Our overhead-line crews press lugs, tension clamps and joints onto aluminium and steel-cored conductors, often far from a road.
We need a hydraulic crimping press, worked from the separate pumps that the crews already carry.

1. It presses round fittings to finished diameters of 15 to 50 mm with exchangeable dies. A raw fitting is up to 12% larger. The first die set is 30 mm and presses at least 20 mm of length per bite.
2. The pumps stop at 700 bar when new and at 630 bar when worn. The fitting must still get 480 kN from a worn pump.
3. No permanent set at a proof pressure of 875 bar.
4. Joints are made in the middle of a line, so the conductor can't be threaded in from its end. One gloved person opens the press, loads it and closes it in 30 seconds, and changes dies in a minute, without tools.
5. Each pump has one hose and 320 cm³ of usable oil. The hose takes a 700 bar screw coupler half with a 3/8-18 NPT male thread. The press must open by itself when the pump's valve is opened.
6. At most 25 kg without dies and hose. One person carries it; it also stands on the ground and hangs from a hook.
7. It stows in a locker space 380 mm high and 280 by 180 mm in plan, loose cords aside.
8. Nothing that comes off to load a fitting may fall to the ground.
9. It works outdoors in rain and mud, from -20 to 40 °C, for 5,000 crimps a year over five years.
10. We want 400 a year at a works cost of about €1,900. The maker is a general machine shop. Tooling made only for this product may cost €5,000 in all, and one fitter assembles it with hand tools.

The designer's answer:

**Force, stroke and oil**

The worn pump sets the bore. 480 kN at 63 MPa needs 7,620 mm², a 98.5 mm bore. I take 104 mm, which suits a stock 95 × 5 O-ring. Its area is 8,495 mm², so it gives 535 kN at 630 bar and 595 kN at 700 bar. The frame must carry the 595 kN.

The largest fitting sets the stroke. A 56 mm tube between two 50 mm half-round cavities touches their edges when the die faces are 2 × √(28² − 25²) = 25 mm apart. A 32 mm stroke leaves 7 mm for slipping it in between them. It sweeps 8,495 × 32 = 272 cm³, within the pump's 320. A 40 mm stroke would need 340.

**Getting a continuous conductor between the dies**

A C-shaped frame would be simplest to load. Its spine must clear an 82 mm die, so it starts 41 mm from the axis. A spine 100 mm square then has a lever of 91 mm: 595 kN × 91 mm / 166,700 mm³ is 325 MPa in bending, plus 60 in tension. Beside the 140 mm of die space it weighs 11 kg, and the arm over the dies must be about as deep. Two straight uprights of the same length weigh 4 kg. The 25 kg limit rules out the C.

So the body is a cylinder with two uprights, open at the top, with an 88 mm window between them. The conductor is laid in from above and a cap closes the frame. A screwed cap with 20 mm of thread at 4 mm pitch needs five turns, with about 6 kg of cap, holder and die in gloved hands. That won't fit in 30 seconds. I use a quarter-turn lock: the upper die holder passes between the uprights, and its lugs turn under shoulders inside them.

The upper die then turns over the fitting, which must lie lower than the 32 mm gap. A 56 mm tube stands 12.6 + 28 = 41 mm high in its lower die, and the pump hasn't the oil for that stroke. So above about 39 mm finished diameter, the fitting has to be slid in along the conductor after the cap is locked.

One row of lugs offers about 285 mm² of bearing a side. At 297 kN that is 1,040 MPa, and 1,300 at proof, above the body's yield of about 1,180. Two rows bring the average to about 550 MPa. The shoulders slope 20° above and 30° below, which wedges the uprights outward against the cap's skirts and helps both rows to carry. I estimate 165 and 130 kN a side, still to be tested.

The holder and the cap are separate pieces. The skirts hang 25 mm below the cap, outside the upper lugs, and in one piece they would keep a grinding wheel from those lugs. The holder is turned and ground by itself; the cap is milled from flat bar. A tongue in a groove joins them. Four M6 screws hold them together, outside the load path.

**The body**

It is 42CrMo4, hardened to 42 HRC. The barrel is 128 mm across. Its weakest ring is where the side handle's seat leaves 11 mm of wall: 70 × (63.2² + 52.2²) / (63.2² − 52.2²) gives about 370 MPa of hoop stress. Each upright carries its full 297 kN past the lower groove, where about 1,440 mm² are left, so the mean tension is 206 MPa. The notches matter more. With 4 and 5 mm radii in the grooves I estimate a peak of 800 MPa at 700 bar.

A forging would save chips, but its dies alone would take more than the €5,000 for tooling. At 400 a year the body is turned from bar, milled, hardened and ground. That asks for large window radii and a 7 mm radius where the bore meets the floor.

The NPT thread is 12.8 mm deep and the barrel wall is 12 mm, so the port can't go there, and in the side of the 26 mm floor it would leave only 4 mm of steel above and below. A separate port block under the floor takes it, and the press stands on this block and three 52 mm legs. Oil pushes the block off with 95 mm² × 70 MPa = 6.7 kN at its face seal; two M8 screws hold it, each clamping with about 41 N m / (0.2 × 8 mm) = 26 kN.

**Ram and return**

With one hose, a spring must bring the ram back. Outside the cylinder it would lie in rain and mud, so it sits in a pocket inside the ram, in the oil. It is a bought extension spring of 29.6 N/mm with 200 N of initial tension. Stretched from 47 to 58 mm it pulls about 520 N at rest, or 0.6 bar on the ram, and about 1,470 N at full stroke. Its end coils screw onto two turned anchors, each held by one M8 screw with a copper ring.

The ram is 42CrMo4 too. Only its lowest 25 mm fit the bore, with 0.06 mm of play; above that it is eased to 103.6 mm, because bore and uprights close in slightly under load. The O-ring is squeezed 13%, with a PTFE back-up ring on its dry side.

**Changing dies with gloves on**

The dies are H13 half rings, 82 mm outside and 68 mm long. They slide in along the conductor's axis under two retainers, and a sprung finger drops into a groove in the die's back. A push button lifts the finger out. The first set presses a 26 mm length. A 50 mm set keeps 16 mm of wall.

**Carrying, and keeping hold of the cap**

A bent-rod side handle leaves 38 mm for a glove beside the upright. A bail under the base hangs the press upside down and folds onto the ground. A fixed one would stand 88 mm below the feet and make the press 429 mm high, too much for the locker. A trigger in the cap's aluminium handle drops into a notch in an upright when the dies are in line. A wire rope ties the cap to the side handle.

The coupler with its dust plug, the seals, screws, pins, rope and return spring are bought.

**Assembly by one fitter**

1. Screw the anchors into the spring and fix it in the ram's pocket, with a screw from the die's side.
2. Fit the latch, die, retainers and seals to the ram. The die covers that screw, so it comes second.
3. Oil the ram and lower it between the uprights. The M8 × 45 floor screw catches the lower anchor and draws the spring down 11 mm, so no spring press is needed.
4. Fit the port block and coupler, then the bail on its axle with the legs, then the side handle. A hole across the axle lets a key reach the floor screw later.
5. Fit the holder's latch and die, screw the holder to the cap, lock the cap on, add the handle and trigger and swage the rope.
6. Bleed and proof-test.

**Check against the brief**

1. Fittings: met for the 30 mm set, with a 26 mm bite where 20 is asked. Stroke and die wall also take a 50 mm set, if the fitting is slid in; the other sets are still to be drawn.
2. Force: met. 535 kN at 630 bar, less 1.5 kN for the spring and a little seal drag, against 480 kN.
3. Proof: to be tested. The 800 MPa estimate becomes 1,000 at 875 bar, against 1,180 yield. I expect small contact edges on the shoulders to bed in. That is permanent set too, so it stays open: the edges need larger radii, or the buyer must say whether bedding in is allowed.
4. Loading from above: met for the conductor, and for fittings up to about 39 mm finished diameter; missed for larger ones, which must be slid in along the conductor. Even a 99 mm bore would take 7,698 × 41 × 1.04 = 328 cm³ with the oil's compression, so I ask the buyer: may the locked press be slid onto these from the bare conductor? Both times: to be tested. The button must be held until the die is flush, or the first groove catches it 44 mm short.
5. Pump: met on thread and oil once the press has been filled and bled: 272 cm³ a stroke, plus 4% of that and of the ram's 249 cm³ pocket for compression, makes 293 of the 320; the first filling takes more, so the pump must be topped up then. Opening by itself: to be tested, above all at -20 °C.
6. Mass: met as drawn, 22 kg, and still under 25 kg with a pair of dies in it. That leaves 3 kg for the arm and stop. It has a side handle, feet and a bail.
7. Size: met as drawn, 341 mm high and 234 by 148 mm with the bail folded, in a space of 380 and 280 by 180 mm; the arm and stop must still fit the locker.
8. Dropped parts: missed near the ground. The rope is about half a metre long, so a cap dropped from a press standing on the ground lands beside it. Higher up the rope stops the cap short of the ground, but whether 3 mm rope holds 6 kg after a fall of its own length is to be tested. An arm on the body must replace the rope, so that the cap lifts, turns and swings aside without coming loose; its weight and locker room are to be worked out.
9. Duty: to be tested. The notched roots have a finite life, and whether it reaches 5 × 5,000 = 25,000 crimps must be worked out before release. Lugs and shoulders need a yearly crack check, and grease, because friction raises their stress. The ram has no wiper against mud, so one must be added at the barrel's mouth. The blackened steel must be kept oiled.
10. Cost: not costed. Bar stock, a separate holder and bought standard parts serve it. Parts and tooling must be priced against the €1,900 and the €5,000 before release.

Two further dangers remain. The die faces are the only stop: with the cap off, the crews' pump runs out of oil after about 38 mm, but a larger one would push the seal out of the bore after about 43 mm. The barrel needs a stop that catches the ram before then and holds 595 kN, and may grow taller for it. The window has no guard, and as the fitting rises up to 32 mm with the ram, the opening for it in a guard would let fingers in too. The operator must stand at the pump. For helpers, HANDS OUT WHILE RAM MOVES is to be stencilled on the barrel under both openings of the window, in yellow epoxy paint, before the blackened steel is oiled. Engraved letters would last longer, but they would be notches in a wall that the oil stretches at every crimp. The paint is renewed at the yearly crack check.

Next steps; the model that follows has none of these changes yet:

1. Draw the arm, stop, wiper and stencilled warning, then weigh, measure and test the press with them. Release waits for this.
2. Get the buyer's answers on large fittings and on bedding in; a no to the first changes stroke and pump, a no to the second the contact edges, so release waits for both too.
3. Work out the notched roots' life, and price parts and tooling, also before release.

design.py (build123d, millimetres) builds the pieces and their assembly, and ends with product, the parts list, where each made piece names the folder of its shop programs. Its other words: bodies: what moves as one, the first standing still; joins: how the copies of a body hold; joints: a tree, each at 0 in the pose drawn; after: joints that move first; holds_by: the pair that keeps a setting, or hand, or load; flexible: thin and springy; stops: copies that meet at the end of a range; followers: pushed along until they touch; springs: their two ends; cables: drawn only; order: each copy with the way it comes from, and how far; show: about six seconds of the product at work; comes_out: pulls right out; slack: loose by nature, but captive; in_place: wound, tied or threaded where it sits; yearly: how many are made in a year; spec: the ratings, loads, sizes and flows of such a product; turn: leaves its place by turning. Part 1 of 2:

FILE: design.py
"""60-tonne single-acting hydraulic crimping head with a quarter-turn cap."""
from math import atan, cos, degrees, pi, radians, sin, tan

from build123d import *


EDGE, CHAMFER = 0.5, 1

# Body; heights are from its underside
BARREL_D, YOKE_D, BODY_H = 128, 148, 230
BARREL_H, CONE_H, LEDGE_H = 75, 10, 90.5
UPRIGHT_W, BLEND_R, WINDOW_W, WINDOW_R = 84, 16, 88, 22
TOP_CHAMFER, RIM_CHAMFER = 2, 2
BORE, FLOOR_T, LEAD_IN = 104, 26, (1, 3)
RELIEF_D, RELIEF_H, FLOOR_R = 104.4, 8, 7  # run-out of the bore, and its corner with the floor
OIL_D, OIL_X, ANCHOR_HOLE = 5, 34, 8.5
CAP_RAMP = (4, 1)  # on the uprights' inner edges, so that the cap turns onto them
NOTCH_X, NOTCH_DEPTH, NOTCH_R, TAIL_RAMP = 70, 6, 2, ((56, 42), (69, 27))  # on both uprights: the trigger's tail rides up a ramp and drops into a notch

# Quarter-turn lock: two rows of lugs under ground and greased shoulders, which slope so that the load wedges the uprights against the cap's skirts.
# The lower row is the steeper, so both carry alike. Height at the bore, slope, diameter and corner radius of the groove, diameter of the lug's root.
LOCK = [(216, 20, 117, 4, 98), (197, 30, 116, 5, 100)]
ROOT_W, LUG_R, LUG_D, LUG_PLAY = 5, 4, 112.5, 0.4
LUG_RIM_R = 1.5  # keeps the lower lugs' rim out of their groove's corner, so that they bear on the shoulder
SILL_H, SILL_L, SILL_R = 170, 12, 12  # run-out of the lower groove

# Dies and their seats; z = 0 is the seat's axis
STROKE = 32
DIE_D, DIE_L, DIE_PLAY = 82, 68, 0.06
CAVITY_D, MOUTH_D, LAND, MOUTH_STEP = 30, 60, 26, (65, 1)
FLASH_X, FLASH_R, FLASH_DEPTH = 17.5, 1.25, 0.8
REBATE_X, HORN_DROP, REBATE_PLAY = 37.5, 7, 0.2
FLAT_DEPTH, FLAT_R = 51, 2
CATCH_W, CATCH_DEPTH = 5.6, 1.6  # a groove near each end of the die's back, so that it latches either way round
RETAINER_T, RETAINER_D, RETAINER_PLAY = 4, 103, 0.5
RETAINER_SCREWS, RETAINER_RAMP = [(45, -8), (45, 8)], (5, 1.5)

# Die latch; places are from the finger's pivot, +z toward the die
RAM_LATCH, HOLDER_LATCH = 27, 13
PIVOT_R, PIVOT_D, PIN_L = 45, 3, 20
PUNCH_D, PUNCH_L = 4, 40  # the pin is driven out from behind
BUTTON_AT, BUTTON_HOLE, BUTTON_D, BUTTON_OUT = (13, -4), 8, 7.8, 4
WAIST_D, WAIST_PLAY, CONE_L, COLLAR_L, BUTTON_STROKE = 3.2, 0.1, 3, 6, 2.8
LATCH_Y, SLOT_W, SLOT_R, SLOT_CUTTER, SLOT_SWEEP = -22, 5.3, 52, 32, 16
FINGER_T, FINGER_HOLE, FINGER_BACK, FINGER_TAIL, FINGER_SWING = 5, 3.2, -3, BUTTON_AT[1] + WAIST_D / 2, 9.8
FINGER = [(15.5, FINGER_TAIL), (15.5, 1.2), (2, 3), (-7, 3), (-12.5, 7.3), (-15.5, 8.4), (-15.5, 2), (-12, FINGER_BACK), (5, FINGER_BACK), (8, FINGER_TAIL)]
LATCH_SPRING_X, LATCH_SPRING_HOLE = -9, 4.2
LATCH_SPRING = dict(wire=0.5, outer=4, active_coils=5, free_length=9.5, fitted_length=7.5, ends="closed")

# Ram and return spring
RAM_D, RAM_L = BORE - 0.06, 118
RAM_CHAMFER, PISTON_L, STEM_D = 7, 25, 103.6  # above its piston the ram is eased, since bore and uprights close in by 0.1 under load
CORD, SEAL_ROOT, SEAL_W, SEAL_Z, BACKUP_T = 5, 95.3, 7.6, 11, 1.8
POCKET_D, POCKET_H, POCKET_R = 74, 58, 3
CROWN_T, COPPER_D, COPPER_T = 8, 13, 1.5
COIL_D, COIL_WIRE, COIL_PLAY, COIL_ANGLE = 63, 7, 0.25, 20  # turned so that its first coil stands clear of the oil hole
COIL_TURNS, END_TURNS, END_PITCH = 6.5, 1.6, 7.5  # close-wound; as fitted it pulls 520 N, and 1470 N at full stroke
ANCHOR_D, ANCHOR_ROOT, ANCHOR_H, ANCHOR_FLAT, ANCHOR_ANGLE = 61.5, 56.8, 15, 4.2, 60  # the end coils screw onto it and grip its root, 0.8 tight

# Die holder and cap; the cap's z = 0 lies on the uprights
NECK_D, TONGUE_D, TONGUE_W, TONGUE_H = 103.6, 108, 65, 9.5  # the tongue's ends rest on the uprights while the cap lies crosswise
TONGUE_PLAY, TONGUE_R = 0.15, 3
TONGUE_RELIEF = 1.5  # under the cap, beside the tongue; it leaves a web above the flats
CAP_D, CAP_T, SKIRT_H, SKIRT_D, CAP_R = 170, 27, 25, YOKE_D + 0.4, 2
HOLDER_SCREWS, M6_SINK = [(-12, -30), (12, -30), (12, 30), (-12, 30)], 6.5  # near the middle, where cap and holder don't pry apart under load
CAP_SLOT_X, CAP_SLOT_DEPTH = (50, 80), 33  # the trigger's tail swings in it

# Cap handle and trigger; z = 0 is the cap's top
GRIP_L, GRIP_W, GRIP_H, GRIP_SLANT, GRIP_CORNER, GRIP_EDGE = 143, 30, 32, 21, 12, 2
HOLLOW_L, HOLLOW_H, HOLLOW_DEPTH, HOLLOW_R, HOLLOW_FILLET = 100, 17, 8, 7, 3
GRIP_PIN_D, GRIP_PIN_L, TETHER_PIN, TRIGGER_PIN = 5, 28, (-47, 24.5), (65, 5.5)
GRIP_SCREWS = [(-20, 0), (20, 0)]
FORK_W, TETHER_FORK_X = 6.4, -39
TRIGGER_T, TRIGGER_SWING, TRIGGER_HOLE, TRIGGER_BACK, TRIGGER_TOP = 6, 7, 5.2, -7, 21
TAIL_X, TAIL_W, TAIL_Z = 7, 4, -37.5
HEEL_X, HEEL_Z, HEEL_T = -15, -TRIGGER_PIN[1], 3.5  # it rests against the handle's sole, with the cap on or off
TRIGGER = [(TRIGGER_BACK, TRIGGER_TOP), (TRIGGER_BACK, HEEL_Z), (HEEL_X, HEEL_Z), (HEEL_X, HEEL_Z - HEEL_T), (-6, -12), (TAIL_X, -30), (TAIL_X, TAIL_Z), (TAIL_X + TAIL_W, TAIL_Z), (TAIL_X + TAIL_W, -24),
           (5.5, 0), (2, 12), (-1, 22.5)]
TRIGGER_FORK_X = TRIGGER_PIN[0] + TRIGGER_BACK * cos(radians(TRIGGER_SWING)) - TRIGGER_TOP * sin(radians(TRIGGER_SWING))
TRIGGER_SPRING_AT, TRIGGER_SPRING_HOLE = (TRIGGER_PIN[0] + TRIGGER_BACK, 0, 20), 6.3
TRIGGER_SPRING = dict(wire=0.8, outer=6, active_coils=9, free_length=20.5, fitted_length=16.5, ends="closed")

# Legs and bail; a leg's origin lies under its axle hole
LEG_H, LEG_T, LEG_NOSE, LEG_HEEL, LEG_BEVEL = 52, 18, -29, 11, (8, 6)
LEG_Y, THIRD_LEG_X = 53, -32
LEG_PLACES = [(0, -LEG_Y), (0, LEG_Y), (THIRD_LEG_X, 0)]
LEG_SCREW_X, LEG_PIN_X, PIN_D, M8_SINK = -15, 5, 4, 12
AXLE_Z, AXLE_HOLE, AXLE_END_D, AXLE_D, AXLE_PLAY = 26, 12, 11.8, 14, 0.2
KEY_HOLE = 7.5  # through the axle, for the floor screw's key
BAIL_D, BAIL_R, BAIL_REACH, BAIL_DROOP = 12, 37.5, 108, 10.6
EYE_L, EYE_END, EYE_HOLE = 24, 12, 14.5

# Port block, coupler and dust plug
PORT_X, PORT_W, PORT_Z = (13, 53), 45, 29.5
NPT_MOUTH, NPT_TAPER, NPT_PITCH, NPT_CORE, NPT_DEPTH, NPT_DRILLED = 17.1, 16, 1.411, 14.75, 12.8, 17  # 3/8-18 NPT
NPT_D = NPT_MOUTH - NPT_DEPTH / NPT_TAPER  # cut tapered, but drawn parallel at its small end
PORT_SCREWS = [(28, -13.5), (28, 13.5)]
FACE_RING, FACE_RECESS = (7, 2), (11, 1.5)  # O-ring and its recess
NIPPLE_L, SHANK_D, SHANK_L, SLEEVE_D, COUPLER_L, SOCKET_D = 10, 19, 24, 27, 48, 19
KNURL_D, KNURL_L, KNURL_Z = 29.5, 12, 36
PLUG_D, PLUG_L, PLUG_IN, STRAP_W, STRAP_T, STRAP_REACH, STRAP_SWING = 30, 16, 12, 9, 2, 39, 53

# Side handle; heights are from the floor
ROD_D, ROD_HOLE, ROD_R, ROD_X, ROD_Z = 10, 10.2, 20, 117, (88.5, 202.5)
BLOCK_T, BLOCK_W, BLOCK_L, BLOCK_END, BLOCK_PITCH = 12, 20, 40, 11.5, 18.5
PAD_DEPTH, PAD_L = 0.8, BLOCK_L + 2
PAD_TAPPED, PAD_DRILLED = 10, 12  # short, to keep clear of the cylinder's corner
LOCK_WASHER_D, LOCK_WASHER_T = 12.7, 2

# Tether
ROPE_D, FERRULE_L, FERRULE_WALL = 3, 13, 1.2

# ISO metric screws and their holes
PITCH = {4: 0.7, 6: 1, 8: 1.25}
HEAD = {4: 8.96, 6: 10, 8: 13}
KEY = {4: 2.5, 6: 5, 8: 6}
CORE = {4: 3.3, 6: 5, 8: 6.8}
CLEAR = {4: 4.5, 6: 6.6, 8: 9}
COUNTERBORE = {6: 11, 8: 14}
TAPPED = {4: 8, 6: 11.5, 8: 13}
DRILLED = {d: TAPPED[d] + 2 * PITCH[d] for d in TAPPED}

FLOOR_Z = LEG_H + FLOOR_T
LOWER_DIE_Z = FLOOR_Z + RAM_L
UPPER_DIE_Z = LOWER_DIE_Z + STROKE
CAP_Z = LEG_H + BODY_H
GRIP_Z = CAP_Z + CAP_T
HOLDER_L = CAP_Z + TONGUE_H - UPPER_DIE_Z
CROWN_SINK = RAM_L - POCKET_H - CROWN_T
BUTTON_FACE, BUTTON_BACK = DIE_L / 2 + LATCH_Y + BUTTON_OUT, -FINGER_T / 2 - COLLAR_L
BUTTON_FLOOR = LATCH_Y - BUTTON_BACK + BUTTON_STROKE
AXLE_L, AXLE_END_L = 2 * LEG_Y + LEG_T, LEG_T + AXLE_PLAY
BASE_SCREWS = [(x + LEG_SCREW_X, y) for x, y in LEG_PLACES] + PORT_SCREWS
BASE_PINS = [(x + LEG_PIN_X, y) for x, y in LEG_PLACES]
PAD_X = (BARREL_D / 2 - PAD_DEPTH, YOKE_D / 2 - PAD_DEPTH)
PAD_H = (ROD_Z[0] + BLOCK_END - BLOCK_L / 2 - LEG_H, ROD_Z[1] - BLOCK_END + BLOCK_L / 2 - LEG_H)
PAD_SCREW_H = (ROD_Z[0] - BLOCK_PITCH - LEG_H, ROD_Z[1] + BLOCK_PITCH - LEG_H)

UP, DOWN = (Align.CENTER, Align.CENTER, Align.MIN), (Align.CENTER, Align.CENTER, Align.MAX)
FRONT, SIDE, UNDER = Rot(90, 0, 0), Rot(0, 90, 0), Rot(180, 0, 0)


def turned(*profile):
    """The half section of a turned piece, from (radius, height) points; a third number rounds that corner."""
    with BuildSketch(Plane.XZ) as section:
        Polygon(*[corner[:2] for corner in profile], align=None)
        for r, z, radius in [corner for corner in profile if len(corner) == 3]:
            fillet(section.vertices().sort_by_distance((r, z))[0], radius)
    return section.sketch


def point(d, angle=140):
    """The length of a drill's point."""
    return d / 2 / tan(radians(angle / 2))


def blind(d, depth, angle=140):
    with BuildPart() as hole:
        revolve(turned((0, 0), (d / 2, 0), (d / 2, -depth), (0, -depth - point(d, angle))), Axis.Z)
    return hole.part


def tapped(d, depth, core, drilled, angle=140):
    with BuildPart() as hole:
        revolve(turned((0, 0), (d / 2, 0), (d / 2, -depth), (core / 2, -depth), (core / 2, -drilled), (0, -drilled - point(core, angle))), Axis.Z)
    return hole.part


def metric(d, angle=140):
    return tapped(d, TAPPED[d], CORE[d], DRILLED[d], angle)


def latch_place(angle):
    return Rot(0, -angle, 0) * Pos(0, LATCH_Y, -PIVOT_R)


def flank(r, height, slope):
    """The height of a shoulder at this radius."""
    return height - (r - BORE / 2) * tan(radians(slope))


def body_outside():
    barrel, yoke = BARREL_D / 2, YOKE_D / 2
    return [(0, 0), (barrel - CHAMFER, 0), (barrel, CHAMFER), (barrel, BARREL_H), (yoke, BARREL_H + CONE_H), (yoke, BODY_H - RIM_CHAMFER), (yoke - RIM_CHAMFER, BODY_H)]


def body_grooves():
    """From the uprights' top down past both shoulders."""
    r, profile = BORE / 2, [(BORE / 2 + EDGE, BODY_H), (BORE / 2, BODY_H - CHAMFER)]
    for height, slope, d, radius, _ in LOCK:
        root = flank(d / 2, height, slope)
        profile += [(r, height), (d / 2, root, radius), (d / 2, root - ROOT_W, radius), (r, root - ROOT_W - d / 2 + r)]
    return [*profile[:-2], (d / 2, SILL_H + SILL_L, SILL_R), (r, SILL_H)]


def body_bore():
    """From there to the floor; it is eased beside the window's corners, so that they don't cut the seal on its way in."""
    r, mouth, relief, lead = BORE / 2, BORE / 2 + LEAD_IN[0], RELIEF_D / 2, LEAD_IN[1]
    return [(r, LEDGE_H + WINDOW_R + lead), (mouth, LEDGE_H + WINDOW_R), (mouth, LEDGE_H), (r, LEDGE_H - lead),
            (r, FLOOR_T + RELIEF_H + CHAMFER), (relief, FLOOR_T + RELIEF_H), (relief, FLOOR_T, FLOOR_R), (0, FLOOR_T)]


def make_body():
    m8, pad_hole, pin_hole = metric(8), tapped(8, PAD_TAPPED, CORE[8], PAD_DRILLED), blind(PIN_D, PIN_L / 2 + CHAMFER)
    (run, drop), (foot, crest) = CAP_RAMP, TAIL_RAMP
    with BuildPart() as body:
        revolve(turned(*body_outside(), *body_grooves(), *body_bore()), Axis.Z)
        with BuildSketch(Plane.XZ):  # window
            with Locations((0, LEDGE_H)):
                RectangleRounded(WINDOW_W, BODY_H, WINDOW_R, align=(Align.CENTER, Align.MIN))
            with Locations((0, BODY_H)):
                Trapezoid(WINDOW_W + 2 * run, drop, degrees(atan(drop / run)), rotation=180, align=(Align.CENTER, Align.MIN))
        extrude(amount=YOKE_D, both=True, mode=Mode.SUBTRACT)
        with BuildSketch(Plane.YZ):  # flats, blended into the ledge and chamfered at the top
            with Locations((UPRIGHT_W / 2, LEDGE_H)):
                RectangleRounded(YOKE_D, BODY_H, BLEND_R, align=(Align.MIN, Align.MIN))
            with Locations((UPRIGHT_W / 2, BODY_H)):
                RegularPolygon(TOP_CHAMFER, 4)
            mirror(about=Plane.YZ)
        extrude(amount=YOKE_D, both=True, mode=Mode.SUBTRACT)
        with BuildSketch(Plane.XY.offset(BODY_H)):  # notches and ramps for the trigger
            with Locations((NOTCH_X, 0)):
                RectangleRounded(2 * FORK_W, FORK_W, NOTCH_R, align=(Align.MIN, Align.CENTER))
            Polygon(foot, crest, (crest[0], foot[1]), align=None)
            mirror(about=Plane.XZ)
            mirror(about=Plane.YZ)
        extrude(amount=-NOTCH_DEPTH, mode=Mode.SUBTRACT)
        for x, height, screw in zip(PAD_X, PAD_H, PAD_SCREW_H):  # seats of the side handle
            with Locations((x, 0, height)):
                Box(BLOCK_T, BLOCK_L, PAD_L, align=(Align.MIN, Align.CENTER, Align.CENTER), mode=Mode.SUBTRACT)
            add(Pos(x, 0, screw) * SIDE * pad_hole, mode=Mode.SUBTRACT)
        with Locations(*BASE_SCREWS):
            add(UNDER * m8, mode=Mode.SUBTRACT)
        with Locations(*BASE_PINS):
            add(UNDER * pin_hole, mode=Mode.SUBTRACT)
        Cylinder(ANCHOR_HOLE / 2, FLOOR_T, align=UP, mode=Mode.SUBTRACT)
        with Locations((OIL_X, 0)):
            Cylinder(OIL_D / 2, FLOOR_T, align=UP, mode=Mode.SUBTRACT)
    return body.part


def die_seat(angle):
    """What is cut from ram and holder alike: flats, seat, room for the latch, and the retainers' threads."""
    m4, punch_hole, spring_hole = metric(4), blind(PUNCH_D, PUNCH_L, 118), blind(LATCH_SPRING_HOLE, LATCH_SPRING["fitted_length"], 118)
    latch = latch_place(angle)
    with BuildPart() as cut:
        with BuildSketch(Plane.YZ):
            with Locations((DIE_L / 2, -FLAT_DEPTH)):
                RectangleRounded(DIE_L, DIE_L, FLAT_R, align=(Align.MIN, Align.MIN))
            mirror(about=Plane.YZ)
        extrude(amount=LUG_D, both=True)
        Cylinder(DIE_D / 2, DIE_L, rotation=(90, 0, 0))
        with Locations(Pos(0, -DIE_L / 2) * FRONT):
            Cone(DIE_D / 2, DIE_D / 2 + CHAMFER, CHAMFER, align=DOWN)
        with BuildSketch(Plane.XZ.offset(-LATCH_Y)):  # the finger's slot, sawn from inside the seat
            with BuildLine():
                path = CenterArc((0, 0), SLOT_R - SLOT_CUTTER / 2, angle - 90 - SLOT_SWEEP, 2 * SLOT_SWEEP)
            SlotArc(path, SLOT_CUTTER)
        extrude(amount=SLOT_W / 2, both=True)
        with Locations(latch * Pos(0, -LATCH_Y, 0) * FRONT):
            Cylinder(PIVOT_D / 2, DIE_L)
        add(latch * Pos(0, DIE_L / 2 - LATCH_Y, 0) * FRONT * UNDER * punch_hole)
        with Locations(latch * Pos(BUTTON_AT[0], BUTTON_FLOOR - LATCH_Y, BUTTON_AT[1]) * FRONT):
            Cylinder(BUTTON_HOLE / 2, DIE_L, align=UP)
        add(latch * Pos(LATCH_SPRING_X, 0, FINGER_BACK) * spring_hole)
        with Locations(*[(side * x, y, -HORN_DROP) for x, y in RETAINER_SCREWS for side in (-1, 1)]):
            add(m4)
    return cut.part


def make_ram():
    r, stem, root, foot, seat = RAM_D / 2, STEM_D / 2, SEAL_ROOT / 2, -RAM_L, die_seat(RAM_LATCH)
    seal, roof, piston = foot + SEAL_Z, foot + POCKET_H, foot + PISTON_L
    with BuildPart() as ram:
        revolve(turned((0, -HORN_DROP), (stem - EDGE, -HORN_DROP), (stem, -HORN_DROP - EDGE), (stem, piston + CHAMFER), (r, piston), (r, seal + SEAL_W), (root, seal + SEAL_W), (root, seal), (r, seal),
                       (r, foot + RAM_CHAMFER), (r - RAM_CHAMFER, foot), (POCKET_D / 2, foot), (POCKET_D / 2, roof, POCKET_R), (0, roof)), Axis.Z)
        add(seat, mode=Mode.SUBTRACT)
        CounterBoreHole(ANCHOR_HOLE / 2, COUNTERBORE[8] / 2, CROWN_SINK)
    return ram.part


def holder_lugs():
    """From the neck to the rim of the lower lugs. Two round roots stand beside the uprights, where one plain neck would yield."""
    r, rim, profile = NECK_D / 2, LUG_D / 2, []
    for height, slope, _, _, d in LOCK:
        root, edge = (UPPER_DIE_Z - LEG_H + LUG_PLAY - flank(x, height, slope) for x in (d / 2, rim))
        profile += [(r, root - ROOT_W - r + d / 2), (d / 2, root - ROOT_W, LUG_R), (d / 2, root, LUG_R), (rim, edge)]
        r = rim
    return [*profile[:-1], (rim, edge, LUG_RIM_R), (rim, -HORN_DROP - CHAMFER)]


def make_die_holder():
    tongue, lug, back, seat, m6 = TONGUE_D / 2, LUG_D / 2, -HOLDER_L, die_seat(HOLDER_LATCH), metric(6)
    with BuildPart() as holder:
        revolve(turned((0, back), (tongue - EDGE, back), (tongue, back + EDGE), (tongue, back + TONGUE_H), (NECK_D / 2, back + TONGUE_H), *holder_lugs(),
                       (lug - CHAMFER, -HORN_DROP), (0, -HORN_DROP)), Axis.Z)
        with BuildSketch(Plane.XZ):  # sides of the tongue
            with Locations((TONGUE_W / 2, back + TONGUE_H + TONGUE_RELIEF)):
                RectangleRounded(tongue, tongue, TONGUE_R, align=(Align.MIN, Align.MAX))
            with Locations((TONGUE_W / 2, back)):
                RegularPolygon(CAP_R, 4)
            mirror(about=Plane.YZ)
        extrude(amount=tongue, both=True, mode=Mode.SUBTRACT)
        add(seat, mode=Mode.SUBTRACT)
        with Locations(*[(x, y, back) for x, y in HOLDER_SCREWS]):
            add(UNDER * m6, mode=Mode.SUBTRACT)
    return holder.part


def make_die():
    r, cavity, mouth, end = (DIE_D - DIE_PLAY) / 2, CAVITY_D / 2, MOUTH_D / 2, DIE_L / 2
    step, sunk = MOUTH_STEP[0] / 2, end - MOUTH_STEP[1]
    with BuildPart() as die:
        with BuildSketch():
            Polygon((cavity, 0), (r, 0), (r, end - CHAMFER), (r - CHAMFER, end), (step, end), (step, sunk), (mouth, sunk), (cavity, LAND / 2), align=None)
            with Locations((r, -LATCH_Y)):
                RectangleRounded(2 * CATCH_DEPTH, CATCH_W, EDGE, mode=Mode.SUBTRACT)
            mirror(about=Plane.XZ)
        revolve(axis=Axis.Y, revolution_arc=180)
        with BuildSketch(Plane.XZ):  # rebates for the retainers, and flash grooves
            with Locations((REBATE_X, -HORN_DROP - REBATE_PLAY)):
                RectangleRounded(r, r, EDGE, align=(Align.MIN, Align.MIN))
            with Locations((FLASH_X, FLASH_R - FLASH_DEPTH)):
                Circle(FLASH_R)
            mirror(about=Plane.YZ)
        extrude(amount=end, both=True, mode=Mode.SUBTRACT)
    return die.part


def retainer_outline():
    with BuildSketch() as outline:
        Circle(RETAINER_D / 2)
        Rectangle(WINDOW_W - 2 * RETAINER_PLAY, DIE_L)
        with Locations((REBATE_X + RETAINER_PLAY, 0)):
            Rectangle(RETAINER_D, DIE_L, align=(Align.MIN, Align.CENTER), mode=Mode.INTERSECT)
        chamfer(outline.vertices().group_by(Axis.X)[0], RETAINER_RAMP[1])
    return outline.sketch


def make_die_retainer():
    """Holds the die's edge down; on the ram its ends run on the window's flats and keep it from turning."""
    outline, end, (run, rise) = retainer_outline(), DIE_L / 2, RETAINER_RAMP
    with BuildPart() as retainer:
        extrude(outline, amount=RETAINER_T)
        with BuildSketch(Plane.YZ):  # lead-ins for the die
            Polygon((end - run, 0), (end, 0), (end, rise), align=None)
            mirror(about=Plane.YZ)
        extrude(amount=RETAINER_D, mode=Mode.SUBTRACT)
        with Locations(*[(x, y, RETAINER_T) for x, y in RETAINER_SCREWS]):
            CounterSinkHole(CLEAR[4] / 2, HEAD[4] / 2, counter_sink_angle=90)
    return retainer.part


def lever(outline, thickness, hole):
    with BuildPart() as plate:
        with BuildSketch(Plane.XZ):
            Polygon(*outline, align=None)
            Circle(hole / 2, mode=Mode.SUBTRACT)
        extrude(amount=thickness / 2, both=True)
    return plate.part


def make_locking_finger():
    return lever(FINGER, FINGER_T, FINGER_HOLE)


def make_trigger():
    return lever(TRIGGER, TRIGGER_T, TRIGGER_HOLE)


def button_outside():
    """z = 0 is the middle of the finger, whose tail the cone lifts and the collar catches."""
    r, waist, side = BUTTON_D / 2, WAIST_D / 2, FINGER_T / 2
    return [(r - CHAMFER, BUTTON_FACE), (r, BUTTON_FACE - CHAMFER), (r, side + CONE_L), (waist, side), (waist, -side - WAIST_PLAY), (r, -side - WAIST_PLAY), (r, BUTTON_BACK)]


def make_release_button():
    with BuildPart() as button:
        revolve(turned((0, BUTTON_FACE), *button_outside(), (0, BUTTON_BACK)), Axis.Z)
    return button.part


def make_spring_anchor():
    root, crest = ANCHOR_ROOT / 2, ANCHOR_D / 2 + EDGE / 2
    flat, wide = ANCHOR_FLAT / 2, ANCHOR_FLAT / 2 + (crest - root) * tan(radians(ANCHOR_ANGLE / 2))
    with BuildPart() as groove:
        sweep(turned((root, -flat), (crest, -wide), (crest, wide), (root, flat)), Helix(END_PITCH, END_PITCH, root, mode=Mode.PRIVATE), is_frenet=True)
    with BuildPart() as anchor:
        Cylinder(ANCHOR_D / 2, ANCHOR_H, align=UP)
        Hole(8 / 2)
        for turn in range(-1, 3):
            add(Pos(0, 0, turn * END_PITCH) * groove.part, mode=Mode.SUBTRACT)
    return anchor.part


def make_cap():
    m6 = metric(6)
    with BuildPart() as cap:
        with BuildSketch(Plane.XY.offset(-SKIRT_H)):
            Circle(CAP_D / 2)
            Rectangle(CAP_D, UPRIGHT_W, mode=Mode.INTERSECT)
        extrude(amount=SKIRT_H + CAP_T)
        chamfer([edge for face in cap.faces().filter_by(Axis.Z) for edge in face.edges()], EDGE)
        with BuildPart(mode=Mode.SUBTRACT) as room:  # the skirts keep the uprights from spreading
            Cylinder(SKIRT_D / 2, SKIRT_H, align=DOWN)
            fillet(room.edges().sort_by(Axis.Z)[-1], CAP_R)
        with BuildSketch(Plane.XZ):  # groove for the holder's tongue
            RectangleRounded(TONGUE_W + 2 * TONGUE_PLAY, 2 * TONGUE_H, CAP_R)
            with GridLocations(TONGUE_W + 2 * TONGUE_PLAY, 0, 2, 1):  # its edges clear the tongue's root
                RegularPolygon(CHAMFER, 4)
        extrude(amount=UPRIGHT_W, both=True, mode=Mode.SUBTRACT)
        with Locations(*[(x, y, CAP_T) for x, y in HOLDER_SCREWS]):
            CounterBoreHole(CLEAR[6] / 2, COUNTERBORE[6] / 2, M6_SINK)
        with Locations(*[(x, y, CAP_T) for x, y in GRIP_SCREWS]):
            add(m6, mode=Mode.SUBTRACT)
        with BuildSketch(Plane.XY.offset(CAP_T)):
            SlotCenterPoint((sum(CAP_SLOT_X) / 2, 0), (CAP_SLOT_X[1], 0), FORK_W)
        extrude(amount=-CAP_SLOT_DEPTH, mode=Mode.SUBTRACT)
    return cap.part


def grip_outline():
    end, knee = GRIP_L / 2, GRIP_H - GRIP_SLANT
    with BuildSketch() as outline:
        Polygon((-end, 0), (end, 0), (end, knee), (end - GRIP_SLANT, GRIP_H), (GRIP_SLANT - end, GRIP_H), (-end, knee), align=None)
        fillet(outline.vertices().filter_by(lambda v: v.Y > 0), GRIP_CORNER)
    return outline.sketch


def make_cap_handle():
    outline, spring_hole = grip_outline(), blind(TRIGGER_SPRING_HOLE, TRIGGER_SPRING["fitted_length"], 118)
    with BuildPart() as grip:
        extrude(Plane.XZ * outline, amount=GRIP_W / 2, both=True)
        fillet([edge for face in grip.faces().filter_by(Axis.Y) for edge in face.edges() if edge.center().Z > EDGE], GRIP_EDGE)
        with BuildPart(mode=Mode.SUBTRACT) as hollows:  # for the fingers
            with BuildSketch(Plane.XZ.offset(GRIP_W / 2 - HOLLOW_DEPTH)):
                RectangleRounded(HOLLOW_L, 2 * HOLLOW_H, HOLLOW_R)
            extrude(amount=GRIP_W)
            fillet(hollows.faces().sort_by(Axis.Y)[-1].edges(), HOLLOW_FILLET)
            mirror(about=Plane.XZ)
        with Locations((TRIGGER_FORK_X + GRIP_L / 2, 0), (TETHER_FORK_X - GRIP_L / 2, 0)):
            Box(GRIP_L, FORK_W, GRIP_H, align=UP, mode=Mode.SUBTRACT)
        with BuildSketch(Plane.XZ):
            with Locations(TETHER_PIN, TRIGGER_PIN):
                Circle(GRIP_PIN_D / 2)
        extrude(amount=GRIP_W, both=True, mode=Mode.SUBTRACT)
        with Locations(*[(x, y, GRIP_H) for x, y in GRIP_SCREWS]):
            CounterBoreHole(CLEAR[6] / 2, COUNTERBORE[6] / 2, M6_SINK)
        add(Pos(TRIGGER_SPRING_AT) * SIDE * spring_hole, mode=Mode.SUBTRACT)
    return grip.part


def make_leg():
    pin_hole = blind(PIN_D, PIN_L / 2)
    with BuildPart() as leg:
        with BuildSketch():
            Polygon((LEG_HEEL, 0), (LEG_HEEL, LEG_T / 2), (LEG_NOSE + LEG_BEVEL[0], LEG_T / 2), (LEG_NOSE, LEG_T / 2 - LEG_BEVEL[1]), (LEG_NOSE, 0), align=None)
            mirror(about=Plane.XZ)
        extrude(amount=LEG_H)
        with Locations(*[Pos(0, side * LEG_T / 2, AXLE_Z) * Rot(-side * 90, 0, 0) for side in (-1, 1)]):
            CounterSinkHole(AXLE_HOLE / 2, AXLE_HOLE / 2 + EDGE, counter_sink_angle=90)
        with Locations(Pos(LEG_SCREW_X, 0) * UNDER):
            CounterBoreHole(CLEAR[8] / 2, COUNTERBORE[8] / 2, M8_SINK)
        with Locations((LEG_PIN_X, 0, LEG_H)):
            add(pin_hole, mode=Mode.SUBTRACT)
    return leg.part


def make_bail_axle():
    end, shoulder, r = AXLE_L / 2, AXLE_L / 2 - AXLE_END_L, AXLE_END_D / 2
    with BuildPart() as axle:
        revolve(turned((0, 0), (AXLE_D / 2, 0), (AXLE_D / 2, shoulder), (r, shoulder), (r, end - EDGE), (r - EDGE, end), (0, end)), Axis.Z)
        mirror(about=Plane.XY)
        Cylinder(KEY_HOLE / 2, AXLE_D, rotation=(90, 0, 0), mode=Mode.SUBTRACT)
    return axle.part


def make_bail():
    crown, flat = BAIL_R - BAIL_REACH, EYE_END - EYE_L
    round_x = flat - 1.2 * BAIL_D
    with BuildPart() as bail:
        with BuildLine():
            Line((round_x, -BAIL_R), (crown, -BAIL_R))
            ThreePointArc((crown, -BAIL_R), (-BAIL_REACH, 0), (crown, BAIL_R))
            Line((crown, BAIL_R), (round_x, BAIL_R))
        with BuildSketch(Plane.YZ.offset(round_x)):
            with Locations((-BAIL_R, 0)):
                Circle(BAIL_D / 2)
        sweep()
        for y in (-BAIL_R, BAIL_R):  # ends hammered flat
            with BuildSketch(Plane.YZ.offset(round_x)):
                with Locations((y, 0)):
                    Circle(BAIL_D / 2)
            with BuildSketch(Plane.YZ.offset(flat)) as eye:
                with Locations((y, 0)):
                    Rectangle(0.4 * BAIL_D, 1.96 * BAIL_D)
            loft()
            extrude(eye.sketch, amount=EYE_L)
        Cylinder(EYE_HOLE / 2, 3 * BAIL_R, rotation=(90, 0, 0), mode=Mode.SUBTRACT)
    return bail.part


def make_port_block():
    back, face = PORT_X
    port, feed, riser = tapped(NPT_D, NPT_DEPTH, NPT_CORE, NPT_DRILLED), blind(OIL_D, face - OIL_X + OIL_D), blind(OIL_D, LEG_H - PORT_Z)
    with BuildPart() as block:
        with Locations(((face + back) / 2, 0)):
            Box(face - back, PORT_W, LEG_H, align=UP)
        with Locations(Pos(face, 0, PORT_Z) * SIDE):
            add(port, mode=Mode.SUBTRACT)
            add(feed, mode=Mode.SUBTRACT)
        with Locations((OIL_X, 0, LEG_H)):
            add(riser, mode=Mode.SUBTRACT)
            Cylinder(FACE_RECESS[0] / 2, FACE_RECESS[1], align=DOWN, mode=Mode.SUBTRACT)
        with Locations(*[Pos(x, y) * UNDER for x, y in PORT_SCREWS]):
            CounterBoreHole(CLEAR[8] / 2, COUNTERBORE[8] / 2, M8_SINK)
    return block.part


def make_side_handle():
    (low, high), span = (x + EDGE for x in PAD_X), ROD_Z[1] - ROD_Z[0]
    with BuildPart() as handle:
        with BuildLine(Plane.XZ):
            FilletPolyline((low, 0), (ROD_X, 0), (ROD_X, span), (high, span), radius=ROD_R)
        with BuildSketch(Plane.YZ.offset(low)):
            Circle(ROD_D / 2)
        sweep()
        with Locations((PAD_X[0] + BLOCK_T / 2, 0, 0), (PAD_X[1] + BLOCK_T / 2, 0, span)):
            Cylinder(PIN_D / 2, BLOCK_W, rotation=(90, 0, 0), mode=Mode.SUBTRACT)
    return handle.part


def make_end_block():
    """Lies on z = 0, with the rod's hole at the origin."""
    with BuildPart() as block:
        with Locations((BLOCK_L / 2 - BLOCK_END, 0)):
            Box(BLOCK_L, BLOCK_W, BLOCK_T, align=UP)
        chamfer(block.faces().sort_by(Axis.Z)[-1].edges(), EDGE)
        Hole(ROD_HOLE / 2)
        with Locations((BLOCK_PITCH, 0)):
            Hole(CLEAR[8] / 2)
        with Locations((0, 0, BLOCK_T / 2)):
            Cylinder(PIN_D / 2, BLOCK_W, rotation=(90, 0, 0), mode=Mode.SUBTRACT)
    return block.part


def make_ring(outer, inner, length):
    with BuildPart() as ring:
        Cylinder(outer / 2, length, align=UP)
        Hole(inner / 2)
    return ring.part


def make_spring(spring):
    return make_ring(spring["outer"], spring["outer"] - 2 * spring["wire"], spring["fitted_length"])  # a coil drawn as its envelope


def make_return_spring():
    """The end coils keep the anchors' pitch, and those between them are stretched."""
    free, points = COIL_TURNS - 2 * END_TURNS, []
    for turn in [k / 20 for k in range(round(20 * COIL_TURNS) + 1)]:
        stretch = min(max(turn - END_TURNS, 0), free) / free * (POCKET_H - COIL_TURNS * END_PITCH)
        points.append((COIL_D / 2 * cos(2 * pi * turn), COIL_D / 2 * sin(2 * pi * turn), turn * END_PITCH + stretch))
    with BuildPart() as spring:
        with BuildLine():
            coil = Spline(*points)
        with BuildSketch(Plane(coil @ 0, z_dir=coil % 0)):
            Circle(COIL_WIRE / 2)
        sweep()
        split(bisect_by=Plane.XY.offset(COIL_PLAY))
        split(bisect_by=Plane.XY.offset(POCKET_H - COIL_PLAY), keep=Keep.BOTTOM)
    return spring.part


def make_cap_screw(d, length):
    head, tip = HEAD[d] / 2, PITCH[d] / 2
    with BuildPart() as screw:
        revolve(turned((0, d), (head - d / 12, d), (head, 0.9 * d), (head, 0), (d / 2, 0), (d / 2, tip - length), (d / 2 - tip, -length), (0, -length)), Axis.Z)
        with BuildSketch(Plane.XY.offset(d)):
            RegularPolygon(KEY[d] / 2, 6, major_radius=False)
        extrude(amount=-0.55 * d, mode=Mode.SUBTRACT)
    return screw.part


def make_countersunk_screw(d, length):
    head, tip = HEAD[d] / 2, PITCH[d] / 2
    with BuildPart() as screw:
        revolve(turned((0, 0), (head, 0), (d / 2, d / 2 - head), (d / 2, tip - length), (d / 2 - tip, -length), (0, -length)), Axis.Z)
        with BuildSketch():
            RegularPolygon(KEY[d] / 2, 6, major_radius=False)
        extrude(amount=-0.44 * d, mode=Mode.SUBTRACT)
    return screw.part


def make_spring_pin(d, length=PIN_L):
    with BuildPart() as pin:
        Cylinder(d / 2, length, align=DOWN)
        chamfer(pin.edges().filter_by(GeomType.CIRCLE), 0.1 * d)
        Hole(0.3 * d)
        with Locations((0, -d / 2)):
            Box(0.12 * d, d, length, align=DOWN, mode=Mode.SUBTRACT)
    return pin.part


def make_lock_washer():
    with BuildPart() as washer:
        Cylinder(LOCK_WASHER_D / 2, LOCK_WASHER_T, align=UP)
        Hole(LOCK_WASHER_D / 2 - LOCK_WASHER_T)
        with Locations(Location((LOCK_WASHER_D / 2, 0, LOCK_WASHER_T / 2), (30, 0, 0))):
            Box(LOCK_WASHER_D / 2, 0.35, 4 * LOCK_WASHER_T, mode=Mode.SUBTRACT)
    return washer.part


def make_o_ring(bore, cord):
    with BuildPart() as ring:
        Torus((bore + cord) / 2, cord / 2)
    return ring.part


def make_coupler():
    """z = 0 is the port's face; the nipple is 3/8-18 NPT."""
    nipple, shank, sleeve, socket = NPT_D / 2, SHANK_D / 2, SLEEVE_D / 2, SOCKET_D / 2
    with BuildPart() as coupler:
        revolve(turned((3, -NIPPLE_L), (nipple - 1, -NIPPLE_L), (nipple, 1 - NIPPLE_L), (nipple, 6), (shank, 7), (shank, SHANK_L), (sleeve - 2, SHANK_L), (sleeve, SHANK_L + 3),
                       (sleeve, COUPLER_L), (socket, COUPLER_L), (socket, 30), (3, 28)), Axis.Z)  # its ball check is left out
        with Locations((0, 0, SHANK_L / 2)):  # spanner flats
            with PolarLocations(nipple + 2, 2, 45):
                Box(4, 12, 9, mode=Mode.SUBTRACT)
        with BuildSketch(Plane.XY.offset(KNURL_Z)):
            Circle(KNURL_D / 2)
            Circle(sleeve, mode=Mode.SUBTRACT)
            with PolarLocations(KNURL_D / 2, 40):
                RegularPolygon(EDGE, 4, mode=Mode.SUBTRACT)
        extrude(amount=KNURL_L / 2, both=True)
    return coupler.part


def make_dust_plug():
    r, stem, knob, eye = PLUG_D / 2, SOCKET_D / 2, COUPLER_L + 3, 12
    with BuildPart() as plug:
        revolve(turned((0, COUPLER_L - PLUG_IN), (stem, COUPLER_L - PLUG_IN), (stem, COUPLER_L), (r + 1, COUPLER_L), (r + 1, knob), (r - 2, knob), (r - 2, knob + 2), (r, knob + 3),
                       (r, knob + PLUG_L - 2), (r - 2, knob + PLUG_L), (0, knob + PLUG_L)), Axis.Z)
        with Locations((0, 0, knob + 2)):  # flutes
            with PolarLocations(r + 2.5, 8):
                Cylinder(4, PLUG_L, align=UP, mode=Mode.SUBTRACT)
        with BuildSketch(Plane.XZ):  # strap
            with Locations((stem, knob / 2)):
                Ellipse(STRAP_REACH - stem + STRAP_T / 2, knob / 2 - 1)
                Ellipse(STRAP_REACH - stem - STRAP_T / 2, knob / 2 - 1 - STRAP_T, mode=Mode.SUBTRACT)
                Rectangle(STRAP_REACH, knob, align=(Align.MAX, Align.CENTER), mode=Mode.SUBTRACT)
        extrude(amount=STRAP_W / 2, both=True)
        with BuildSketch(Plane.XY.offset(EDGE)):  # eye round the nipple
            Circle(eye)
            Circle(NPT_D / 2, mode=Mode.SUBTRACT)
        extrude(amount=3)
    return plug.part


def make_ferrule():
    with BuildPart() as ferrule:
        for z, flare in ((-0.5, 0.7), (-0.3, 0), (0.3, 0), (0.5, 0.7)):
            with BuildSketch(Plane.XY.offset(z * FERRULE_L)):
                SlotCenterToCenter(ROPE_D, ROPE_D + 2 * (FERRULE_WALL + flare))
        loft(ruled=True)
        with BuildSketch():
            SlotCenterToCenter(ROPE_D, ROPE_D)
        extrude(amount=FERRULE_L, both=True, mode=Mode.SUBTRACT)
    return ferrule.part

RAM, HOLDER = Pos(0, 0, LOWER_DIE_Z), Pos(0, 0, UPPER_DIE_Z) * Rot(0, 180, 0)
LATCHES = [RAM * latch_place(RAM_LATCH), HOLDER * latch_place(HOLDER_LATCH)]
RETAINERS = [seat * Rot(0, 0, turn) * Pos(0, 0, -HORN_DROP) for seat in (RAM, HOLDER) for turn in (0, 180)]
BLOCKS = [Pos(x, 0, z) * SIDE * Rot(0, 0, turn) for x, z, turn in zip(PAD_X, ROD_Z, (0, 180))]
COUPLER = Pos(PORT_X[1], 0, PORT_Z) * SIDE * Rot(0, 0, -STRAP_SWING)
FERRULES = [Pos(-88, 0, 312.5) * Rot(0, 42, 0), Pos(91, 8, 150.5) * Rot(0, 15, 0)]
CAP_TOP, COIL = Pos(0, 0, GRIP_Z), Pos(0, 0, FLOOR_Z) * Rot(0, 0, COIL_ANGLE)

if __name__ == "__main__":
    die, retainer, finger, button = make_die(), make_die_retainer(), make_locking_finger(), make_release_button()
    anchor, leg, block, grip_pin, ferrule, lock_washer = make_spring_anchor(), make_leg(), make_end_block(), make_spring_pin(GRIP_PIN_D, GRIP_PIN_L), make_ferrule(), make_lock_washer()
    latch_spring, copper_ring, finger_pin, pin = make_spring(LATCH_SPRING), make_ring(COPPER_D, 8.2, COPPER_T), make_spring_pin(PIVOT_D), make_spring_pin(PIN_D)
    m4x10, m6x20, m6x35, m8x22, m8x50 = make_countersunk_screw(4, 10), make_cap_screw(6, 20), make_cap_screw(6, 35), make_cap_screw(8, 22), make_cap_screw(8, 50)
    assembly = Compound(children=[
        Pos(0, 0, LEG_H) * make_body(),  # Body-1
        RAM * make_ram(),  # Ram-1
        Pos(0, 0, FLOOR_Z + SEAL_Z + (SEAL_W - BACKUP_T) / 2) * make_o_ring(95, CORD),  # Ram O-ring-1
        Pos(0, 0, FLOOR_Z + SEAL_Z + SEAL_W - BACKUP_T) * make_ring(BORE, SEAL_ROOT, BACKUP_T),  # Back-up ring-1
        COIL * make_return_spring(),  # Return spring-1
        COIL * anchor,  # Spring anchor-1
        COIL * Pos(0, 0, POCKET_H) * Rot(0, 180, 0) * anchor,  # Spring anchor-2
        Pos(0, 0, LEG_H) * UNDER * copper_ring,  # Copper ring-1
        RAM * Pos(0, 0, -CROWN_SINK) * copper_ring,  # Copper ring-2
        Pos(0, 0, LEG_H - COPPER_T) * UNDER * make_cap_screw(8, 45),  # Floor screw-1
        RAM * Pos(0, 0, COPPER_T - CROWN_SINK) * m8x22,  # Crown screw-1
        *[seat * die for seat in (RAM, HOLDER)],  # Die
        *[place * retainer for place in RETAINERS],  # Die retainer
        *[place * Pos(x, y, RETAINER_T) * m4x10 for place in RETAINERS for x, y in RETAINER_SCREWS],  # Retainer screw
        *[latch * finger for latch in LATCHES],  # Locking finger
        *[latch * Pos(0, -DIE_L / 2 - LATCH_Y, 0) * FRONT * finger_pin for latch in LATCHES],  # Finger pin
        *[latch * Pos(BUTTON_AT[0], 0, BUTTON_AT[1]) * FRONT * button for latch in LATCHES],  # Release button
        *[latch * Pos(LATCH_SPRING_X, 0, FINGER_BACK) * UNDER * latch_spring for latch in LATCHES],  # Latch spring
        HOLDER * make_die_holder(),  # Die holder-1
        Pos(0, 0, CAP_Z) * make_cap(),  # Cap-1
        *[CAP_TOP * Pos(x, y, -M6_SINK) * m6x20 for x, y in HOLDER_SCREWS],  # Holder screw
        CAP_TOP * make_cap_handle(),  # Cap handle-1
        *[CAP_TOP * Pos(x, y, GRIP_H - M6_SINK) * m6x35 for x, y in GRIP_SCREWS],  # Handle screw
        *[CAP_TOP * Pos(x, -GRIP_PIN_L / 2, z) * FRONT * grip_pin for x, z in (TRIGGER_PIN, TETHER_PIN)],  # Handle pin
        CAP_TOP * Pos(TRIGGER_PIN[0], 0, TRIGGER_PIN[1]) * make_trigger(),  # Trigger-1
        CAP_TOP * Pos(TRIGGER_SPRING_AT) * Rot(0, -90, 0) * make_spring(TRIGGER_SPRING),  # Trigger spring-1
        make_port_block(),  # Port block-1
        Pos(OIL_X, 0, LEG_H - FACE_RECESS[1] / 2) * make_o_ring(*FACE_RING),  # Port O-ring-1
        COUPLER * make_coupler(),  # Coupler-1
        COUPLER * make_dust_plug(),  # Dust plug-1
        *[Pos(x, y) * leg for x, y in LEG_PLACES],  # Leg
        *[Pos(x, y, M8_SINK) * UNDER * m8x50 for x, y in BASE_SCREWS],  # Base screw
        *[Pos(x, y, LEG_H + PIN_L / 2) * pin for x, y in BASE_PINS],  # Spring pin
        *[place * Pos(0, -PIN_L / 2, BLOCK_T / 2) * FRONT * pin for place in BLOCKS],  # Spring pin
        Pos(0, 0, AXLE_Z) * FRONT * make_bail_axle(),  # Bail axle-1
        Pos(0, 0, AXLE_Z) * Rot(0, -BAIL_DROOP, 0) * make_bail(),  # Bail-1
        Pos(0, 0, ROD_Z[0]) * make_side_handle(),  # Side handle-1
        BLOCKS[0] * block,  # Lower end block-1
        BLOCKS[1] * block,  # Upper end block-1
        *[place * Pos(BLOCK_PITCH, 0, BLOCK_T) * lock_washer for place in BLOCKS],  # Lock washer
        *[place * Pos(BLOCK_PITCH, 0, BLOCK_T + LOCK_WASHER_T) * m8x22 for place in BLOCKS],  # Side screw
        *[place * ferrule for place in FERRULES],  # Ferrule
    ])


def at(place, x=0, y=0, z=0):
    return list((place * Pos(x, y, z)).position)


def way(place, x, y, z):
    return list((place * Pos(x, y, z)).position - place.position)


def copies(name, first, last):
    return [f"{name}-{n}" for n in range(first, last + 1)]


def made(folder, material, finish):
    return {"folder": folder, "material": material, "finish": finish}


def put(*names, side=(0, 0, 1), travel=40, **more):
    return {"put": list(names), "from": list(side), "travel": travel, **more}


def latch_steps(n, side):
    latch = LATCHES[n - 1]
    return [put(f"Release button-{n}", side=(0, -1, 0)), put(f"Latch spring-{n}", side=way(latch, 0, 0, 1), travel=60), put(f"Locking finger-{n}", side=way(latch, 0, 0, 1), travel=60),
            put(f"Finger pin-{n}", side=(0, -1, 0)), put(f"Die-{n}", side=side, travel=60),
            put(*copies("Die retainer", 2 * n - 1, 2 * n), side=side), put(*copies("Retainer screw", 4 * n - 3, 4 * n), side=side)]


def latch_joints(name, on, latch, n):
    return [{"name": f"{name} button", "type": "slide", "on": on, "moves": f"{name} button", "at": at(latch, BUTTON_AT[0], 0, BUTTON_AT[1]), "axis": [0, 1, 0], "range": [0, BUTTON_STROKE]},
            {"name": f"{name} finger", "type": "hinge", "on": on, "moves": f"{name} finger", "at": at(latch), "axis": [0, -1, 0], "range": [0, FINGER_SWING]},
            {"name": f"{name} die", "type": "slide", "on": on, "moves": f"{name} die", "at": at((RAM, HOLDER)[n - 1]), "axis": [0, -1, 0], "range": [0, DIE_L], "comes_out": True,
             "after": {f"{name} button": BUTTON_STROKE}, "holds_by": [f"Locking finger-{n}", f"Die-{n}"]}]


def strand(body, ferrule, side, end, sense):
    """Where the rope meets one end of a ferrule."""
    return [body, at(ferrule, side * ROPE_D / 2, 0, end * FERRULE_L / 2), way(ferrule, 0, 0, sense)]


ALLOY, BLACK = "alloy steel 42CrMo4", "blackened steel"
COUPLER_NAME = "quick coupler half 3/8 NPT, 700 bar, with ball check and dust plug"
PLUG_THREAD = {"d": SOCKET_D, "pitch": 1.5, "from": [0, 0, COUPLER_L], "to": [0, 0, COUPLER_L - PLUG_IN]}
BELOW, RIGHT = (0, 0, -1), (1, 0, 0)

product = {
    "name": "60-tonne hydraulic cable lug crimping head",
    "yearly": 400,
    "pieces": {
        "Body": made("body", ALLOY, BLACK),
        "Ram": made("ram", ALLOY, BLACK),
        "Die holder": made("die_holder", ALLOY, BLACK),
        "Cap": made("cap", ALLOY, BLACK),
        "Die": made("die", "tool steel H13", BLACK),
        "Die retainer": made("die_retainer", "steel C45", BLACK),
        "Locking finger": made("locking_finger", "steel C45", BLACK),
        "Release button": made("release_button", "steel C45", BLACK),
        "Trigger": made("trigger", "steel C45", BLACK),
        "Cap handle": made("cap_handle", "aluminium 6061-T6", "black paint"),
        "Spring anchor": made("spring_anchor", "steel C45", "steel"),
        "Return spring": {"bought": "extension spring 1600 N, ground ends, wire 7, outer 70 +-0.5, free length 47, rate 29.6 N/mm, initial tension 200 N", "material": "spring steel", "finish": "spring steel", "grams": 360},  # wound to order from chrome-silicon wire
        "Latch spring": made("latch_spring", "spring steel", "spring steel"),
        "Trigger spring": made("trigger_spring", "spring steel", "spring steel"),
        "Port block": {**made("port_block", ALLOY, BLACK), "threads": [{"male": False, "d": NPT_D, "pitch": NPT_PITCH, "from": at(COUPLER), "to": at(COUPLER, z=-NPT_DEPTH)}]},
        "Leg": made("leg", "steel C45", BLACK),
        "Bail": made("bail", "mild steel S235", "chrome"),
        "Bail axle": made("bail_axle", "steel C45", "brass"),  # zinc with a yellow passivation
        "Side handle": made("side_handle", "mild steel S235", "chrome"),
        "Upper end block": made("end_block", "mild steel S235", BLACK),  # zinc with a black passivation
        "Lower end block": made("end_block", "mild steel S235", "zinc steel"),
        "Ram O-ring": {"bought": "ORING 95x5", "material": "rubber NBR", "finish": "black rubber"},  # 90 Shore A, as is the port's; oiled, it slides in over the uprights' blunt inner edges
        "Port O-ring": {"bought": "ORING 7x2", "material": "rubber NBR", "finish": "black rubber"},
        "Back-up ring": {"bought": "split back-up ring 95.3 x 104 x 1.8, PTFE", "material": "PTFE", "finish": "white plastic", "grams": 5, "flexible": True},
        "Copper ring": {"bought": "solid copper gasket washer 8 x 13 x 1.5, 700 bar", "material": "copper", "finish": "copper", "grams": 1},
        "Coupler": {"bought": COUPLER_NAME, "material": "steel", "finish": "zinc steel", "grams": 130, "threads": [{"male": True, "d": NPT_D, "pitch": NPT_PITCH, "from": [0, 0, 0], "to": [0, 0, -NIPPLE_L]}, {"male": False, **PLUG_THREAD}]},
        "Dust plug": {"bought": COUPLER_NAME, "material": "rubber NBR", "finish": "black rubber", "grams": 18, "threads": [{"male": True, **PLUG_THREAD}]},
        "Ferrule": {"bought": "oval copper ferrule for 3 mm wire rope", "material": "copper", "finish": "copper", "grams": 3},
        # Screws are grade 12.9, set with threadlocker: M8 at 25 N m (41 in the port block), M6 at 6, M4 at 2.5
        "Floor screw": {"bought": "ISO4762 M8x45", "finish": BLACK},
        "Crown screw": {"bought": "ISO4762 M8x22", "finish": BLACK},
        "Base screw": {"bought": "ISO4762 M8x50", "finish": BLACK},
        "Side screw": {"bought": "ISO4762 M8x22", "finish": BLACK},
        "Holder screw": {"bought": "ISO4762 M6x20", "finish": BLACK},
        "Handle screw": {"bought": "ISO4762 M6x35", "finish": BLACK},
        "Retainer screw": {"bought": "ISO10642 M4x10", "finish": BLACK},
        "Handle pin": {"bought": "slotted spring pin ISO 8752 5 x 28, heavy duty, 17.54 kN", "material": "spring steel", "finish": "steel", "grams": 2.6},
        "Finger pin": {"bought": "slotted spring pin ISO 8752 3 x 20, heavy duty, 6.32 kN", "material": "spring steel", "finish": "steel", "grams": 0.7},
        "Spring pin": {"bought": "slotted spring pin ISO 8752 4 x 20, heavy duty, 11.24 kN", "material": "spring steel", "finish": "oiled spring steel", "grams": 1.2},
        "Lock washer": {"bought": "spring lock washer M8, DIN 7980, square section, 8.1 x 12.7 x 2", "material": "spring steel", "finish": BLACK, "grams": 1},
    },
    "bodies": {
        "frame": ["Body-1"],
        "ram": ["Ram-1", "Ram O-ring-1", "Back-up ring-1", "Spring anchor-2", "Copper ring-2", "Crown screw-1", "Finger pin-1", "Latch spring-1", *copies("Die retainer", 1, 2), *copies("Retainer screw", 1, 4)],
        "cap": ["Cap-1", "Die holder-1", "Cap handle-1", "Trigger spring-1", "Finger pin-2", "Latch spring-2", "Ferrule-1", *copies("Holder screw", 1, 4), *copies("Handle screw", 1, 2), *copies("Handle pin", 1, 2),
                *copies("Die retainer", 3, 4), *copies("Retainer screw", 5, 8)],
        "trigger": ["Trigger-1"],
        "bail": ["Bail-1"],
        **{f"{name} {part}": [f"{piece}-{n}"] for n, name in ((1, "lower"), (2, "upper")) for part, piece in (("die", "Die"), ("finger", "Locking finger"), ("button", "Release button"))},
    },
    "joins": [["Finger pin-1", "Ram-1", "press"], ["Finger pin-2", "Die holder-1", "press"], *[[pin, "Cap handle-1", "press"] for pin in copies("Handle pin", 1, 2)],
              *[[f"Spring pin-{n}", piece, "press"] for n in (1, 2, 3) for piece in (f"Leg-{n}", "Body-1")], ["Spring pin-4", "Lower end block-1", "press"], ["Spring pin-5", "Upper end block-1", "press"],
              *[[pin, "Side handle-1", "press"] for pin in copies("Spring pin", 4, 5)]],
    "joints": [
        {"name": "stroke", "type": "slide", "on": "frame", "moves": "ram", "at": [0, 0, FLOOR_Z], "axis": [0, 0, 1], "range": [0, STROKE]},  # the dies end the stroke: it is never pumped without them
        {"name": "cap", "type": "turn-slide", "on": "frame", "moves": "cap", "at": [0, 0, CAP_Z], "axis": [0, 0, 1], "range": {"turn": [-180, 180], "slide": [0, 60]}, "comes_out": True,
         "after": {"trigger": TRIGGER_SWING, "cap.turn": 90}, "holds_by": "hand"},  # the hand carries it only while it is lifted; it turns all round, and the trigger holds it at 0 and 180
        {"name": "trigger", "type": "hinge", "on": "cap", "moves": "trigger", "at": [TRIGGER_PIN[0], 0, GRIP_Z + TRIGGER_PIN[1]], "axis": [0, -1, 0], "range": [0, TRIGGER_SWING]},
        {"name": "bail", "type": "hinge", "on": "frame", "moves": "bail", "at": [0, 0, AXLE_Z], "axis": [0, 1, 0], "slack": True},
        *latch_joints("lower", "ram", LATCHES[0], 1), *latch_joints("upper", "cap", LATCHES[1], 2),
    ],
    "stops": [{"joint": "stroke", "at": 0, "between": ["Ram-1", "Body-1"]}, {"joint": "stroke", "at": STROKE, "between": ["Die-1", "Die-2"]}, {"joint": "cap.slide", "at": 0, "between": ["Die holder-1", "Body-1"]},
              {"joint": "trigger", "at": 0, "between": ["Trigger-1", "Cap handle-1"]}, {"joint": "trigger", "at": TRIGGER_SWING, "between": ["Trigger-1", "Cap handle-1"]},
              {"joint": "lower button", "at": BUTTON_STROKE, "between": ["Release button-1", "Ram-1"]}, {"joint": "upper button", "at": BUTTON_STROKE, "between": ["Release button-2", "Die holder-1"]},
              {"joint": "lower button", "at": 0, "between": ["Release button-1", "Locking finger-1"]}, {"joint": "upper button", "at": 0, "between": ["Release button-2", "Locking finger-2"]}],
